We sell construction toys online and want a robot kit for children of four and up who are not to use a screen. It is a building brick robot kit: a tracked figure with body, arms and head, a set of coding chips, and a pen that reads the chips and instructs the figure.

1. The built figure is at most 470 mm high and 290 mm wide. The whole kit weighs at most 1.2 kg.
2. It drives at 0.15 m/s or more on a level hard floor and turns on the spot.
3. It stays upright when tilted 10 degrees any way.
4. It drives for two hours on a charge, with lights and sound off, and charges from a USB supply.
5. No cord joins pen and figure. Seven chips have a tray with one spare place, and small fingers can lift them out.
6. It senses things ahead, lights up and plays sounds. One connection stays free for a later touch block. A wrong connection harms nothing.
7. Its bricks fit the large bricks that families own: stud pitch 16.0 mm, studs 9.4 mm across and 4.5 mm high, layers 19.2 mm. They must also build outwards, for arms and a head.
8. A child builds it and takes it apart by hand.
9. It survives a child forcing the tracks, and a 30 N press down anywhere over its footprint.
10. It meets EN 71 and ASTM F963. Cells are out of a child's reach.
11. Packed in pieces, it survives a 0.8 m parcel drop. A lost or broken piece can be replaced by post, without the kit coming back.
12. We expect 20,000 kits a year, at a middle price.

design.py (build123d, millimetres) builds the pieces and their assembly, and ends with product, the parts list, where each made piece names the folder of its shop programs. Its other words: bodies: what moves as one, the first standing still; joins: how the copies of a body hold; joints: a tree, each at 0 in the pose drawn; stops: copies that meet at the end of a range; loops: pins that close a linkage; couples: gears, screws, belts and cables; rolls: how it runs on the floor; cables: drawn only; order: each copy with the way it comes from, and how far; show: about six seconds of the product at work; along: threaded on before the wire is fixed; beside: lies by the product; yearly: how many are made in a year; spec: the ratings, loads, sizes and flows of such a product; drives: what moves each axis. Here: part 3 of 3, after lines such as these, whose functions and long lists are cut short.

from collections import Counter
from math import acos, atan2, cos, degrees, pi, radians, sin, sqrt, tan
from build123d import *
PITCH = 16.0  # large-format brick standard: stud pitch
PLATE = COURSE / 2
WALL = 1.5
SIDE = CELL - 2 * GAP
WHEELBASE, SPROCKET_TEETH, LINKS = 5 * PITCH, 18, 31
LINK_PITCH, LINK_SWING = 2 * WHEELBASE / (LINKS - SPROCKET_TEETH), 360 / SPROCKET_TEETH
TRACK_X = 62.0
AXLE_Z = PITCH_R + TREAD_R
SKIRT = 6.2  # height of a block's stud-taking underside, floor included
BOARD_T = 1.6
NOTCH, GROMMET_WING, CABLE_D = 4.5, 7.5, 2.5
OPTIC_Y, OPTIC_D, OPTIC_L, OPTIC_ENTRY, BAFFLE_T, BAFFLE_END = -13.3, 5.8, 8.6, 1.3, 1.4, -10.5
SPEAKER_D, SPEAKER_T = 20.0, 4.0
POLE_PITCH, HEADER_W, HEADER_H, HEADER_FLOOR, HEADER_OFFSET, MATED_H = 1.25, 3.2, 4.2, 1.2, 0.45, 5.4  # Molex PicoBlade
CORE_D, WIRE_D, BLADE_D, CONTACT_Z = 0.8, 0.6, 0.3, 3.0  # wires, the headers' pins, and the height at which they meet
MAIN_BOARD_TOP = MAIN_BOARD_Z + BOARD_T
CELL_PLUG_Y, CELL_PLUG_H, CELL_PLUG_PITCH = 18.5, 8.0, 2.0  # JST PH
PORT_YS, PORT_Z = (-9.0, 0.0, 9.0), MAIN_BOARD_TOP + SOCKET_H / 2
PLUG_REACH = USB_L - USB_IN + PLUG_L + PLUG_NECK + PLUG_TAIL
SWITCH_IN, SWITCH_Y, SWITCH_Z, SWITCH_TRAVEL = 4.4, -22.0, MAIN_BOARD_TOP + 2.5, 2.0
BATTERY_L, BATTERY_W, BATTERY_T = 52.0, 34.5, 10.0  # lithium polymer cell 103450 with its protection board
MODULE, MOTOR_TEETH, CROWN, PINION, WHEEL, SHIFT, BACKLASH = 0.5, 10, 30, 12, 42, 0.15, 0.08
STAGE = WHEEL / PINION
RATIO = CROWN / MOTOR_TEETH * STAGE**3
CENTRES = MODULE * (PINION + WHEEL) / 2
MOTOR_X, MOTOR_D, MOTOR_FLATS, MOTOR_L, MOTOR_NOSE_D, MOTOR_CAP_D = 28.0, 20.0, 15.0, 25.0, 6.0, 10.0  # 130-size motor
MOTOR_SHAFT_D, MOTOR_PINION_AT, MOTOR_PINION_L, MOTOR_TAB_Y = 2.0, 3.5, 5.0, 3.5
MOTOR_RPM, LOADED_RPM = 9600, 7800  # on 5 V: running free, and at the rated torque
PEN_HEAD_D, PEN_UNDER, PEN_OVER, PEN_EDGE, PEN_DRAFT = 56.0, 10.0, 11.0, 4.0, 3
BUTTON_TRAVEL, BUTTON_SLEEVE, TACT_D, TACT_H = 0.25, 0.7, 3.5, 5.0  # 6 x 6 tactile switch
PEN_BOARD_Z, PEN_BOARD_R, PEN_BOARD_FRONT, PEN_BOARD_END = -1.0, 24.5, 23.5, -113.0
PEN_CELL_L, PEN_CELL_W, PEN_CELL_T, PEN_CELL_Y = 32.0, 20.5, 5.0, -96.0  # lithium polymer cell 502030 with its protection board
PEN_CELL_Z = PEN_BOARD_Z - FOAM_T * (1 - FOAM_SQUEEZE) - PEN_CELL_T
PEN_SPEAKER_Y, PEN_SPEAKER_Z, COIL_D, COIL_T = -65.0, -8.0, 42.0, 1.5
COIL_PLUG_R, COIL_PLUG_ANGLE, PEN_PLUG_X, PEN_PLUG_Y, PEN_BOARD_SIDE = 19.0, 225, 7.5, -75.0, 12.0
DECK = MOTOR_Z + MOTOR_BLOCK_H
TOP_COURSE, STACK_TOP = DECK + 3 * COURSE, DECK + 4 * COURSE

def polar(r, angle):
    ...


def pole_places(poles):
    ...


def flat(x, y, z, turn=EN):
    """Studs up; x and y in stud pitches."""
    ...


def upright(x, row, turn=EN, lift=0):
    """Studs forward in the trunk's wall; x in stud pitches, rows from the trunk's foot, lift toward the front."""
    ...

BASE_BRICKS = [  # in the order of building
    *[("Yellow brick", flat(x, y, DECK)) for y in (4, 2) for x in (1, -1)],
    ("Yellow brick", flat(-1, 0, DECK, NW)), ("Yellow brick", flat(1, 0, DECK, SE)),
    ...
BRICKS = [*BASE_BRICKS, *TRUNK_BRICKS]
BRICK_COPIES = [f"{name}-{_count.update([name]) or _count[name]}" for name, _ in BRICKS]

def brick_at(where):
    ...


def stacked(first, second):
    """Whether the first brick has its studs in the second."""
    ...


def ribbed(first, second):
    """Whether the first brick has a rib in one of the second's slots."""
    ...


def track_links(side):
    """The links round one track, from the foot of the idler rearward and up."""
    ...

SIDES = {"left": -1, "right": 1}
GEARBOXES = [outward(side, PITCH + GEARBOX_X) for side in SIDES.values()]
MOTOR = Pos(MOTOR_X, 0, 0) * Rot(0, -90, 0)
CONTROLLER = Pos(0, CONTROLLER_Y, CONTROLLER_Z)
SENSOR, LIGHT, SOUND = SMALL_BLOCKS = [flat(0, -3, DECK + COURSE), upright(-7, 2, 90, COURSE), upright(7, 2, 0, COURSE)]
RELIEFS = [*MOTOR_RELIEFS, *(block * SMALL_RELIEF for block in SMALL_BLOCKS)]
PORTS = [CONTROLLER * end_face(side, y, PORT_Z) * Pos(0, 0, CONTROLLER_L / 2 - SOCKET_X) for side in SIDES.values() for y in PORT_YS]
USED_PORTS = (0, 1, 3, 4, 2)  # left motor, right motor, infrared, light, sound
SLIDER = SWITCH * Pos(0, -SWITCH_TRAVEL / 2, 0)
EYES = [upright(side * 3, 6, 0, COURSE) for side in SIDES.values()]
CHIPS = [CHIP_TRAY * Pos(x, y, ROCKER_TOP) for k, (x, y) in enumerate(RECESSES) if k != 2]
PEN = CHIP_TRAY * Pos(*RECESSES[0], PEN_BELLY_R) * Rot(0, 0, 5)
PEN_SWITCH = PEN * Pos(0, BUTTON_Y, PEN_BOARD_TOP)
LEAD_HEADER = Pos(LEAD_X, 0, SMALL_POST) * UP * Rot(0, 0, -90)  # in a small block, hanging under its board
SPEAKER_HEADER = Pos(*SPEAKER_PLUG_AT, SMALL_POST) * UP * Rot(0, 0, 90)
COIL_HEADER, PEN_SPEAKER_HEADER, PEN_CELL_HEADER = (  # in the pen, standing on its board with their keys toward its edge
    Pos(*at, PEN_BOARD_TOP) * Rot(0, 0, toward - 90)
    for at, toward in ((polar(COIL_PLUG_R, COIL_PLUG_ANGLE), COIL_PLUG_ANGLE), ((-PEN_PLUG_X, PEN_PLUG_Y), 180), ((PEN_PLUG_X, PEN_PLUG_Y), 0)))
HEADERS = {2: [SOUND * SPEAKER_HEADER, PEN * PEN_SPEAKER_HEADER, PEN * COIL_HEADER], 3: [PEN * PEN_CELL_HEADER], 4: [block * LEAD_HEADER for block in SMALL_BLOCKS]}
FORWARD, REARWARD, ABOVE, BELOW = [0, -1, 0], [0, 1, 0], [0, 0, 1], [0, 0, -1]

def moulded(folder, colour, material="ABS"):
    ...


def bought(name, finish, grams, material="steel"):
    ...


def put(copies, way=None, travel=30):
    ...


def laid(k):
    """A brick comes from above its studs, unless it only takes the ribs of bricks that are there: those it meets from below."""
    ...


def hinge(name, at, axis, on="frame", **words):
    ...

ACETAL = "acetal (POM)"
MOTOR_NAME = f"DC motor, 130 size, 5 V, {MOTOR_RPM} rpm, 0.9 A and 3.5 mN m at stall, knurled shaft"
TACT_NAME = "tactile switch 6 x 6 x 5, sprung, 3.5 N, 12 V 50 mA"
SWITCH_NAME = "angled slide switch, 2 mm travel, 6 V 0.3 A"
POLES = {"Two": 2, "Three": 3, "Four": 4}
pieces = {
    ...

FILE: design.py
    "Drive axle": moulded("drive_axle", "Blue", ACETAL), "Idler axle": moulded("idler_axle", "Black", ACETAL), "Track link": moulded("track_link", "grey", ACETAL),
    "Eye gear": moulded("eye_gear", "Black"), "Eye peg": moulded("eye_peg", "Black", ACETAL),
    "Left motor tub": moulded("left_motor_tub", "purple"), "Left motor cover": moulded("left_motor_cover", "teal"),
    "Right motor tub": moulded("right_motor_tub", "teal"), "Right motor cover": moulded("right_motor_cover", "purple"),
    "Gearbox tray": moulded("gearbox_tray", "white", "PA6"), "Gearbox lid": moulded("gearbox_lid", "white", "PA6"),
    "Motor pinion": moulded("motor_pinion", "white", "PA6"), "Crown gear": moulded("crown_gear", "white", ACETAL),
    "Second gear": moulded("compound_gear", "white", ACETAL), "Third gear": moulded("compound_gear", "white", ACETAL),
    "Output gear": moulded("output_gear", "white", "PA6"), "Output shaft": moulded("output_shaft", "white", ACETAL),
    "Sensor base": moulded("block_base", "coral"), "Sensor body": moulded("sensor_body", "coral"), "Sensor head": moulded("sensor_head", "coral"),
    "Light base": moulded("block_base", "lilac"), "Light cap": moulded("light_cap", "lilac"),
    "Light diffuser": {"folder": "light_diffuser", "material": "PC", "finish": "#cfc8c2 plastic"},
    "Sound base": moulded("block_base", "mint"), "Sound shell": moulded("sound_shell", "mint"),
    "Controller base": moulded("controller_base", "white"), "Controller shell": moulded("controller_shell", "white"),
    "Switch cap": moulded("switch_cap", "grey"), "Light pipe": {"folder": "light_pipe", "material": "PC", "finish": "clear"},
    "Foam pad": {"folder": "foam_pad", "material": "foam", "finish": "black foam"},
    **{f"{name} board": {"folder": f"{name.lower()}_board", "material": "FR4", "finish": "green"} for name in ("Main", "Sensor", "Light", "Sound", "Pen")},
    "Chip tray": moulded("chip_tray", "pale grey", "HIPS"), "Chip cap": moulded("chip_cap", "white"), "Chip floor": moulded("chip_floor", "white"),
    "Pen base": moulded("pen_base", "orange"), "Pen top": moulded("pen_top", "orange"),
    "Pen button": moulded("pen_button", "orange"), "Pen dome": moulded("pen_dome", "white", "PC"),
    "Tag": bought("self-adhesive NFC disc tag 25 mm, 13.56 MHz", "white plastic", 0.3, "PET"), "Reader coil": bought("wound NFC antenna 42 mm, 1.5 uH", "copper", 1.5, "copper"),
    "Pen switch": bought(TACT_NAME, "zinc steel", 0.2), "Switch plunger": bought(TACT_NAME, "black plastic", 0.05, "PA6"),
    "Pen cell": bought("lithium polymer cell 502030, 3.7 V 250 mAh, with protection circuit and thermistor", "aluminium", 6, "aluminium"),
    "Motor": bought(MOTOR_NAME, "zinc steel", 11), "Motor rotor": bought(MOTOR_NAME, "copper", 6),
    "Capacitor": bought("ceramic disc capacitor 100 nF 50 V", "#c98a3a plastic", 0.2, "ceramic"),
    "Gear pin": {"bought": "ISO2338 3x20"}, "Output pin": bought("hardened and ground dowel pin DIN 6325, 3 x 40", "steel", 2.2),
    "Gearbox screw": {"bought": "TAPPING 2.2x9.5"}, "Shell screw": {"bought": "TAPPING 2.2x9.5"},
    "Battery": bought("lithium polymer cell 103450, 3.7 V 1800 mAh, with protection circuit and thermistor", "aluminium", 35, "aluminium"),
    "Cell socket": bought("JST PH header, 3 poles, 2 A", "white plastic", 0.3, "PA6"),
    "Cell plug": bought("JST PH plug on the cell's leads, 3 poles, 2 A", "white plastic", 0.2, "PA6"),
    **{f"{word}-pole {part}": bought(f"Molex PicoBlade {name}, {poles} poles, 1 A", "white plastic", 0.1, "PA6")
       for word, poles in POLES.items() for part, name in (("header", "header 53047"), ("plug", "plug 51021, crimped on its wires"))},
    "Main switch": bought(SWITCH_NAME, "zinc steel", 0.5), "Switch slider": bought(SWITCH_NAME, "black plastic", 0.1, "PA6"),
    "USB socket": bought("USB-A socket, upright, Wuerth 614004134726, 1.5 A", "nickel", 2.4),
    "USB plug": bought("moulded USB-A plug on a four-core lead, 1.5 A", "#85877f plastic", 9, "PVC"),
    "Strain relief": bought("moulded strain relief on a four-core lead", "#85877f plastic", 0.2, "PVC"),
    "Speaker": bought("speaker 20 mm, 32 ohm 0.5 W", "black plastic", 2.5),
    "Infrared emitter": bought("infrared LED 5 mm, 940 nm, 0.07 W, in a black right-angle holder with sleeve", "#55505a plastic", 0.3, "epoxy"),
    "Infrared receiver": bought("phototransistor 5 mm with daylight filter, SFH 300 FA, 0.01 W, in a black right-angle holder with sleeve", "black plastic", 0.3, "epoxy"),
    "Sensor lamp": bought("green LED 5 mm, 2 V 0.01 W, in a right-angle holder", "#3c4a3c plastic", 0.3, "epoxy"),
}

bodies = {"frame": [], "switch": ["Switch slider-1", "Switch cap-1"], "button": ["Switch plunger-1", "Pen button-1"]}
joints = [{"name": "switch", "type": "slide", "on": "frame", "moves": "switch", "at": list(SLIDER.position), "axis": [0, 1, 0], "range": [0, SWITCH_TRAVEL]},
          {"name": "button", "type": "slide", "on": "frame", "moves": "button", "at": list(PEN_SWITCH.position), "axis": BELOW, "range": [0, BUTTON_TRAVEL],
           "holds_by": ["Switch plunger-1", "Pen switch-1"]}]  # nothing stays set: the switch's own spring returns it
stops = [{"joint": "switch", "at": end, "between": ["Switch slider-1", "Main switch-1"]} for end in (0, SWITCH_TRAVEL)]
stops += [{"joint": "button", "at": end, "between": ["Switch plunger-1", "Pen switch-1"]} for end in (0, BUTTON_TRAVEL)]
joins = [[a, b, "press"] for a, first in zip(BRICK_COPIES, BRICKS) for b, second in zip(BRICK_COPIES, BRICKS) if stacked(first, second) or ribbed(first, second)]
loops, couples, drives, motor_groups, running_gear = [], [], [], [], []
for n, (name, side) in enumerate(SIDES.items(), 1):
    out, inward, x_axis = [side, 0, 0], [-side, 0, 0], [1, 0, 0]
    sprocket_copy, tub, cover = f"{'Blue' if side < 0 else 'Red'} sprocket-1", f"{name.title()} motor tub-1", f"{name.title()} motor cover-1"
    links, link_places = [f"Track link-{(n - 1) * LINKS + k + 1}" for k in range(LINKS)], track_links(side)
    pin_a, pin_b = (side * PITCH, CENTRES, AXLE_Z), (side * PITCH, 0, AXLE_Z)
    # Output gear and shaft turn as one only below the clutch's slip torque
    bodies |= {f"{name} drive": [sprocket_copy, f"Drive axle-{n}", f"Output shaft-{n}", f"Output pin-{n}", f"Output gear-{n}"], f"{name} idler": [f"Idler-{n}"],
               f"{name} third gear": [f"Third gear-{n}"], f"{name} second gear": [f"Second gear-{n}"], f"{name} crown gear": [f"Crown gear-{n}"],
               f"{name} rotor": [f"Motor rotor-{n}", f"Motor pinion-{n}"], f"{name} eye": [f"Eye gear-{n}"]}
    joints += [hinge(f"{name} drive", pin_b, x_axis), hinge(f"{name} idler", (side * TRACK_X, WHEELBASE, AXLE_Z), x_axis),
               hinge(f"{name} third gear", pin_a, x_axis), hinge(f"{name} second gear", pin_b, x_axis), hinge(f"{name} crown gear", pin_a, x_axis),
               hinge(f"{name} rotor", (GEARBOXES[n - 1] * MOTOR).position, REARWARD), hinge(f"{name} eye", EYES[n - 1].position, FORWARD)]
    chain = ["frame", *(f"{name} link {k + 1}" for k in range(1, LINKS))]
    bodies |= {body: [copy] for body, copy in zip(chain[1:], links[1:])}
    joints += [hinge(body, where.position, x_axis, before, range=[-LINK_SWING, LINK_SWING], limp=True) for before, body, where in zip(chain, chain[1:], link_places[1:])]
    loops += [{"between": [chain[-1], chain[0]], "at": list(link_places[0].position), "axis": x_axis}]
    couples += [
        {"follows": f"{name} third gear", "drive": f"{name} drive", "ratio": -STAGE, "between": [f"Third gear-{n}", f"Output gear-{n}"]},
        {"follows": f"{name} second gear", "drive": f"{name} third gear", "ratio": -STAGE, "between": [f"Second gear-{n}", f"Third gear-{n}"]},
        {"follows": f"{name} crown gear", "drive": f"{name} second gear", "ratio": -STAGE, "between": [f"Crown gear-{n}", f"Second gear-{n}"]},
        {"follows": f"{name} rotor", "drive": f"{name} crown gear", "ratio": side * CROWN / MOTOR_TEETH, "between": [f"Motor pinion-{n}", f"Crown gear-{n}"]},
        *[{"follows": f"{name} idler", "drive": f"{name} drive", "between": [f"Idler-{n}", sprocket_copy], "belt": copy} for copy in links],  # the links together are the one chain
    ]
    drives += [{"joint": f"{name} drive", "by": [f"Motor-{n}", f"Motor rotor-{n}"], "rated": 0.05, "peak": 0.11, "speed": round(LOADED_RPM / RATIO) * 6}]  # peak: at the bridge's limit
    joins += [
        [f"Motor pinion-{n}", f"Motor rotor-{n}", "press"], [f"Capacitor-{n}", f"Motor-{n}", "solder"], *[[f"Gear pin-{n}", f"Gearbox {half}-{n}", "press"] for half in ("lid", "tray")],
        [f"Output shaft-{n}", f"Output pin-{n}", "overmould"], [f"Drive axle-{n}", f"Output shaft-{n}", "snap"], [sprocket_copy, f"Drive axle-{n}", "snap"],
        *[[cover, brick_at(flat(side, y, DECK)), "press"] for y in (0, 2, 4)], *[["Axle carrier-1", brick_at(flat(side, y, DECK)), "press"] for y in (4, 6)],
        [f"Idler axle-{n}", "Axle carrier-1", "snap"], [f"Idler-{n}", f"Idler axle-{n}", "snap"], [f"Eye gear-{n}", f"Eye peg-{n}", "snap"],
        *[[a, b, "snap"] for a, b in zip(links, links[1:] + links[:1])],
        *[[f"Cross connector-{n}", brick_at(flat(side, y, TOP_COURSE)), "snap"] for y in (1, 3)],
        [f"Cross connector-{n}", brick_at(upright(side, 0)), "press"],
        [f"Eye peg-{n}", brick_at(upright(3 * side, 6, lift=PLATE)), "snap"], ["Sensor base-1", brick_at(flat(side, -2, DECK)), "press"],
        *[["Controller base-1", brick_at(flat(side, y, TOP_COURSE)), "press"] for y in (3, 5)],
        [f"{'Light' if side < 0 else 'Sound'} base-1", brick_at(upright(7 * side, 2)), "press"],
    ]
    motor_groups += [
        {"group": f"{name} motor", "steps": [put([f"Motor-{n}", f"Motor rotor-{n}"]), put(f"Motor pinion-{n}", FORWARD, 10), put(f"Capacitor-{n}", REARWARD, 10)]},
        {"group": f"{name} output", "steps": [put(f"Output pin-{n}"), put(f"Output shaft-{n}", out)]},
        {"group": f"{name} gearbox", "steps": [
            put(f"Gearbox lid-{n}"), put(f"Gear pin-{n}", inward), put(f"@{name} output", inward, 40),
            *[put(f"{piece}-{n}", inward) for piece in ("Output gear", "Third gear", "Second gear")], put(f"@{name} motor", inward),
            put(f"Crown gear-{n}", inward), put(f"Gearbox tray-{n}", inward), put([f"Gearbox screw-{2 * n - k}" for k in (1, 0)], inward, 20)]},
        {"group": f"{name} motor block", "steps": [
            put(tub), put(f"@{name} gearbox", ABOVE, 35), put(f"Strain relief-{n}", ABOVE, 10), put(cover, ABOVE, 35), put([f"Shell screw-{2 * n - k}" for k in (1, 0)], BELOW, 15)]},
    ]
    running_gear += [put(f"Idler axle-{n}", out), put(f"Idler-{n}", out, 22), put(f"Drive axle-{n}", out, 15), put(sprocket_copy, out, 22),
                     *[put(copy, where.z_axis.direction, 12) for copy, where in zip(links, link_places)]]

OPTIC_COPIES = ["Infrared emitter-1", "Sensor lamp-1", "Infrared receiver-1"]
CHIP_NUMBERS = range(1, len(CHIPS) + 1)
SOCKET_COPIES = [f"USB socket-{k + 1}" for k in range(len(PORTS))]
BOARD_HEADERS = {"Sensor": ["Four-pole header-1"], "Light": ["Four-pole header-2"], "Sound": ["Four-pole header-3", "Two-pole header-1"],
                 "Pen": ["Two-pole header-2", "Two-pole header-3", "Three-pole header-1"]}
BOARD_PLUGS = {board: [copy.replace("header", "plug") for copy in copies] for board, copies in BOARD_HEADERS.items()}
joins += [
    *[[copy, "Sensor board-1", "solder"] for copy in OPTIC_COPIES], ["Cell plug-1", "Cell socket-1", "press"],
    *[[copy, f"{board} board-1", "solder"] for board, copies in BOARD_HEADERS.items() for copy in copies],
    *[[plug_copy, copy, "press"] for board, copies in BOARD_HEADERS.items() for plug_copy, copy in zip(BOARD_PLUGS[board], copies)],
    *[[copy, "Main board-1", "solder"] for copy in (*SOCKET_COPIES, "Main switch-1", "Cell socket-1")],
    *[[f"USB plug-{n}", SOCKET_COPIES[k], "press"] for n, k in enumerate(USED_PORTS, 1)],  # plugs are held by their sockets' springs and catches
    ["Speaker-1", "Sound shell-1", "glue"], ["Foam pad-1", "Battery-1", "glue"], ["Light pipe-1", "Controller shell-1", "press"],
    ["Pen switch-1", "Pen board-1", "solder"], ["Speaker-2", "Pen base-1", "glue"], ["Reader coil-1", "Pen base-1", "glue"], ["Foam pad-2", "Pen cell-1", "glue"],
    *[join for n in CHIP_NUMBERS for join in ([f"Tag-{n}", f"Chip floor-{n}", "glue"], [f"Chip cap-{n}", f"Chip floor-{n}", "weld"])],  # ultrasonic
    *[[f"Chip floor-{n}", "Chip tray-1", "rests"] for n in CHIP_NUMBERS],
]
FIRST_TRUNK, FIRST_APRON = len(BASE_BRICKS), len(BRICKS) - 3
order = [
    *motor_groups,
    # A small block's board is plugged to its lead while both lie open; the cores' slack folds beside the post as the block is closed
    {"group": "sensor circuit", "steps": [put("Sensor board-1"), put(OPTIC_COPIES, ABOVE, 10), put(BOARD_HEADERS["Sensor"], BELOW, 10)]},
    {"group": "sensor top", "steps": [put("Sensor head-1"), {"put": ["@sensor circuit"], "path": [[0, OPTIC_ENTRY, 0], [0, 0, -20]]}, put(BOARD_PLUGS["Sensor"], BELOW, 10)]},
    {"group": "sensor block", "steps": [put("Sensor base-1"), put("Strain relief-3", ABOVE, 10), put("Sensor body-1", ABOVE), put("@sensor top", ABOVE, 15), put("Shell screw-5", BELOW, 40)]},
    {"group": "light circuit", "steps": [put("Light board-1"), put(BOARD_HEADERS["Light"], REARWARD, 10), put(BOARD_PLUGS["Light"], REARWARD, 10)]},
    {"group": "light block", "steps": [put("Light base-1"), put("Strain relief-4", FORWARD, 10), put("Light diffuser-1", FORWARD), put("@light circuit", FORWARD, 15),
                                       put("Light cap-1", FORWARD, 10), put("Shell screw-6", REARWARD, 40)]},
    {"group": "sound circuit", "steps": [put("Sound board-1"), put(BOARD_HEADERS["Sound"], REARWARD, 10), put(BOARD_PLUGS["Sound"], REARWARD, 10)]},
    {"group": "sound top", "steps": [put("Sound shell-1"), {"put": ["Speaker-1"], "path": [[0, 0, 2], [0, 30, 0]]}, put("@sound circuit", REARWARD)]},
    {"group": "sound block", "steps": [put("Sound base-1"), put("Strain relief-5", FORWARD, 10), put("@sound top", FORWARD, 40), put("Shell screw-7", REARWARD, 40)]},
    {"group": "main circuit", "steps": [put("Main board-1"), put([*SOCKET_COPIES, "Cell socket-1"], ABOVE, 10), put(["Main switch-1", "Switch slider-1"], ABOVE, 10)]},
    {"group": "controller top", "steps": [put("Controller shell-1"), put("Switch cap-1", [1, 0, 0], 10), put("Light pipe-1", [-1, 0, 0], 10)]},
    {"group": "controller", "steps": [
        put("Controller base-1"), put("Battery-1", ABOVE, 15), put("Foam pad-1", ABOVE, 10), put("@main circuit", ABOVE, 15), put("Cell plug-1", ABOVE, 10),
        put("@controller top", ABOVE, 35), put([f"Shell screw-{n}" for n in range(8, 12)], BELOW)]},
    {"group": "pen circuit", "steps": [put("Pen board-1"), put(["Pen switch-1", "Switch plunger-1"], ABOVE, 10), put(BOARD_HEADERS["Pen"], ABOVE, 10)]},
    {"group": "pen", "steps": [
        put("Pen base-1"), put(["Reader coil-1", "Speaker-2", "Pen cell-1"], ABOVE, 20), put("Foam pad-2", ABOVE, 10), put("@pen circuit", ABOVE, 10),
        put(BOARD_PLUGS["Pen"], ABOVE, 10), put("Pen button-1", ABOVE, 10), put("Pen top-1", ABOVE, 20), put("Pen dome-1", ABOVE, 20), put([f"Shell screw-{n}" for n in range(12, 15)], BELOW)]},
    *[{"group": f"chip {n}", "steps": [put(f"Chip floor-{n}"), put(f"Tag-{n}", ABOVE, 5), put(f"Chip cap-{n}", ABOVE, 5)]} for n in CHIP_NUMBERS],
    {"group": "trunk", "steps": [
        put(BRICK_COPIES[FIRST_TRUNK]), *map(laid, range(FIRST_TRUNK + 1, FIRST_APRON)), put(["Cross connector-1", "Cross connector-2"], FORWARD),
        *map(laid, range(FIRST_APRON, len(BRICKS))),
        put(["Eye peg-1", "Eye peg-2"], FORWARD, 15), put(["Eye gear-1", "Eye gear-2"], FORWARD, 20), put("@light block", FORWARD, 10), put("@sound block", FORWARD, 10)]},
    put("@left motor block"), put("@right motor block", [1, 0, 0], 10),

    *map(laid, range(FIRST_TRUNK)), put("Axle carrier-1", BELOW, 8), *running_gear,
    put("@sensor block", ABOVE, 70), put("@controller", ABOVE, 10), put("@trunk", ABOVE, 60),
    *[put(f"USB plug-{n}", [-1 if k < len(PORT_YS) else 1, 0, 0], 15) for n, k in enumerate(USED_PORTS, 1)],
    put("Chip tray-1", ABOVE, 10), *[put(f"@chip {n}", ABOVE, 10) for n in CHIP_NUMBERS], put("@pen", ABOVE, 10),
]


def cable(d, colour, start, start_way, between, end, end_way, frame=Pos(), straight=0, beyond=0):
    """A smooth run through points, between two straight lengths; at each point it heads midway between the way in and the way out."""
    start, start_way, end, end_way = map(Vector, (start, start_way, end, end_way))
    points = [start + start_way * straight, *map(Vector, between), end]
    ways = [start_way, *((b - a).normalized() + (c - b).normalized() for a, b, c in zip(points, points[1:], points[2:])), end_way]
    run = [*[(start, start_way)] * bool(straight), *zip(points, ways), *[(end + end_way * beyond, end_way)] * bool(beyond)]
    placed = [frame * Location(Plane(point, z_dir=way)) for point, way in run]
    return {"d": d, "finish": f"{colour} plastic", "through": [["frame", [round(v, 2) for v in p.position], [round(v, 3) for v in p.z_axis.direction]] for p in placed]}


def round_the_edge(header, edge, colours, starts, way):
    """Wires that come from under the pen's board, round its edge, and down into a plug on top of it."""
    bow = [(edge - 0.6, -BOARD_T - 1.8), (edge + 1.0, -BOARD_T / 2), (edge + 0.3, MATED_H - 0.5), (edge / 2 + 0.4, MATED_H + 2.2), (HEADER_OFFSET, MATED_H)]
    runs = [[(header * Pos(x, y, z)).position for y, z in bow] for x in pole_places(len(colours))]
    return [cable(WIRE_D, colour, start, way, run[:-1], run[-1], BELOW, PEN, beyond=MATED_H - CONTACT_Z) for colour, start, run in zip(colours, starts, runs)]


LEAD_RUNS = [  # from each block's strain relief to its plug
    [(-8, 90, 55), (-8, 110, 55), (-9, 123, 58), (-14, 131, 72), (-39, 128, 96), (-76, 120, 111), (-102, 100, 130), (-104, 83, 147), (-96, 73, 160)],
    [(8, 90, 55), (8, 110, 55), (8, 123, 58), (6, 134, 74), (-10, 137, 100), (-42, 132, 115), (-70, 119, 120), (-90, 100, 137), (-94, 86, 155)],
    [(-31, -47, 93), (-35, -42, 111), (-33, -33, 128), (-26, -22, 141), (-12, -14, 155), (8, -12, 168),
     (33, -6, 174), (58, 13, 173), (86, 36, 170), (100, 55, 165), (95, 69, 164)],
    [(-109, 9, 184), (-101, 15, 172), (-86, 24, 163), (-68, 29, 166), (-52, 33, 176), (-34, 41, 185), (0, 57, 186),
     (42, 83, 185), (66, 101, 171), (86, 105, 162), (97, 94, 162), (93, 83, 163)],
    [(82, 8, 212), (76, 11, 199), (69, 19, 183), (58, 27, 176), (46, 33, 180), (34, 40, 187), (0, 45, 190),
     (-35, 54, 191), (-57, 62, 184), (-76, 68, 182), (-90, 73, 180), (-99, 82, 173), (-94, 88, 165)],
]
CORE_COLOURS = ("red", "white", "green", "black")
# Plug, lead and strain relief are bought as one moulded cable, whose cores end on a motor's tabs or in a small plug; drawn apart
leads = [cable(CABLE_D, "#74766f", (relief * Pos(0, 0, -3)).position, relief.z_axis.direction, run,
               (PORTS[k] * Pos(0, 0, -PLUG_REACH)).position, PORTS[k].z_axis.direction, straight=7.5) for relief, run, k in zip(RELIEFS, LEAD_RUNS, USED_PORTS)]
motor_cores = [cable(CORE_D, colour, (relief * Pos(up / 2, 0, -3)).position, FORWARD, [],
                     (box * MOTOR * Pos(-1.5, side * up * MOTOR_TAB_Y, -MOTOR_L - 4)).position, (side * 0.6, -0.4, up / 4 - 0.9))
               for side, relief, box in zip(SIDES.values(), RELIEFS, GEARBOXES) for up, colour in ((1, "white"), (-1, "green"))]
block_cores = [cable(CORE_D, colour, (3 - SIDE / 2, y / 3, SKIRT + NOTCH / 2), (1, 0, 0),
                     [(-7.5, 4 + y, 9), (0, 9 + y, 9.5), (7.5, 9 + y, 10), (11, 9 + y, 13.5), (7.5, 9 + y, 17), (0, 9 + y, 16.5), (-7.5, 4.5 + y, 16.5)],
                     (LEAD_HEADER * Pos(y, HEADER_OFFSET, MATED_H)).position, ABOVE, block, beyond=MATED_H - CONTACT_Z)
               for block in SMALL_BLOCKS for y, colour in zip(pole_places(4), CORE_COLOURS)]
speaker_wires = [cable(WIRE_D, colour, (3 - x, WALL + SPEAKER_T - SIDE / 2, 22), REARWARD, [(5 - x, -7.2, 19.5), (7.5 - x, -8, 13), (9.5 - x, -5.5, 9.5), (10, -3 - x, 14)],
                       (SPEAKER_HEADER * Pos(x, HEADER_OFFSET, MATED_H)).position, ABOVE, SOUND, beyond=MATED_H - CONTACT_Z) for x, colour in zip(pole_places(2), ("red", "black"))]
cell_wires = [cable(1.0, colour, (x, BATTERY_W / 2, SKIRT + BATTERY_T / 2), REARWARD, [(x, 25, 14), (x, 27.8, 21.5), (x, 27.9, 28.5), (x, 26.5, 32.1), (x, 23.2, 33.5), (x, 19.9, 32.1)],
                    (x, CELL_PLUG_Y, MAIN_BOARD_TOP + CELL_PLUG_H), BELOW, CONTROLLER) for x, colour in ((-CELL_PLUG_PITCH, "red"), (0, "black"), (CELL_PLUG_PITCH, "yellow"))]
header_pins = [cable(BLADE_D, "#c4c4c4", (x, HEADER_OFFSET, 0), ABOVE, [], (x, HEADER_OFFSET, CONTACT_Z), ABOVE, where)
               for poles, places in HEADERS.items() for where in places for x in pole_places(poles)]
pen_wires = [
    *round_the_edge(COIL_HEADER, PEN_BOARD_R - COIL_PLUG_R, ["#b0602a"] * 2,
                    [(*polar(COIL_D / 2 - COIL_T / 2, COIL_PLUG_ANGLE + turn), WALL + COIL_T - PEN_UNDER) for turn in (3, -3)], ABOVE),
    *round_the_edge(PEN_SPEAKER_HEADER, PEN_BOARD_SIDE - PEN_PLUG_X, ("red", "black"), [(x, PEN_SPEAKER_Y + y, PEN_SPEAKER_Z + 2) for x, y in ((-5.5, -7.8), (-7, -6.5))], (-1, -0.4, 1)),
    *round_the_edge(PEN_CELL_HEADER, PEN_BOARD_SIDE - PEN_PLUG_X, ("red", "black", "yellow"), [(x, PEN_CELL_Y + PEN_CELL_L / 2, PEN_CELL_Z + 4) for x in (5, 6.5, 8)], REARWARD),
]

product = {
    "name": "Tracked figure of a screen-free brick robot kit",
    "yearly": 20000,
    "pieces": pieces, "bodies": bodies, "joins": joins, "joints": joints, "stops": stops, "loops": loops, "couples": couples, "drives": drives, "order": order,
    "beside": ["Chip tray-1", *(f"{piece}-{n}" for n in CHIP_NUMBERS for piece in ("Chip floor", "Tag", "Chip cap")), "Pen base-1"],
    "rolls": {"along": FORWARD, "wheels": [["left drive", "Blue sprocket-1"], ["right drive", "Red sprocket-1"]]},
    # Rails: the cell gives 3.7 V, 2 A through its three wires, the resettable fuse and the transistor that the main switch works; the switch is the stop,
    # and cuts all but the charger, which takes 5 V, 0.25 A from micro-USB.
    # The step-up gives 5 V, 1.2 A, and the regulator 3.3 V, 0.6 A to the radio microcontroller, which reads the cell's voltage.
    # Port rails: 5 V through a 0.5 A resettable fuse at each end. Motor rail: 5 V by a rectifier of its own, held up to the regulated rail by a diode, with a 10 V clamp for what the motors generate when the figure is pushed.
    # Left motor: bridge B, port 1, first lead. Right motor: bridge A, port 2, second lead. Each is limited to 0.42 A. There are no brakes and no encoders.
    # The bridges sleep until the microcontroller wakes them; its firmware times the moves and ramps them over 0.3 s.
    # Infrared block: 5 V, 50 mA in pulses, one analogue input and one output, port 4, third lead. Light block: 5 V, 150 mA, one data line, port 5, fourth lead.
    # Sound block: 5 V, 90 mA, clock and data, port 3, fifth lead; its transistor drives the speaker by two wires. Port 6 is free for the kit's touch block.
    # Any plug may go into any port without harm: each signal pin has 1 kohm in series and a clamp, and each block has resistors at its inputs. A capacitor bridges the light's 1 kohm for its data.
    # Both lines of every port, the motors' too, run through a 12 V TVS array right behind the socket.
    # Pen: its own cell gives 3.7 V, 0.4 A by three wires and a 0.5 A resettable fuse, and its regulator 3.3 V; micro-USB charges it at 0.13 A.
    # The pen's reader chip drives the coil, and a transistor its speaker, by two wires each.
    "cables": [*leads, *motor_cores, *block_cores, *speaker_wires, *cell_wires, *pen_wires, *header_pins],
    "spec": {"size": [None, None, 425], "grams": 1060, "volts": 3.7, "run_hours": 2.0},
    "show": [{"move": {"switch": SWITCH_TRAVEL}, "seconds": 0.4}, {"move": {"button": BUTTON_TRAVEL}, "seconds": 0.2}, {"move": {"button": 0}, "seconds": 0.2},
             {"light": True, "seconds": 0.4}, {"move": {"roll": 400}, "seconds": 2},
             {"move": {"left eye": 360, "right eye": -360}, "seconds": 1},  # the eyes have no drive: a finger spins them
             {"move": {"roll": 0}, "seconds": 2}],
}
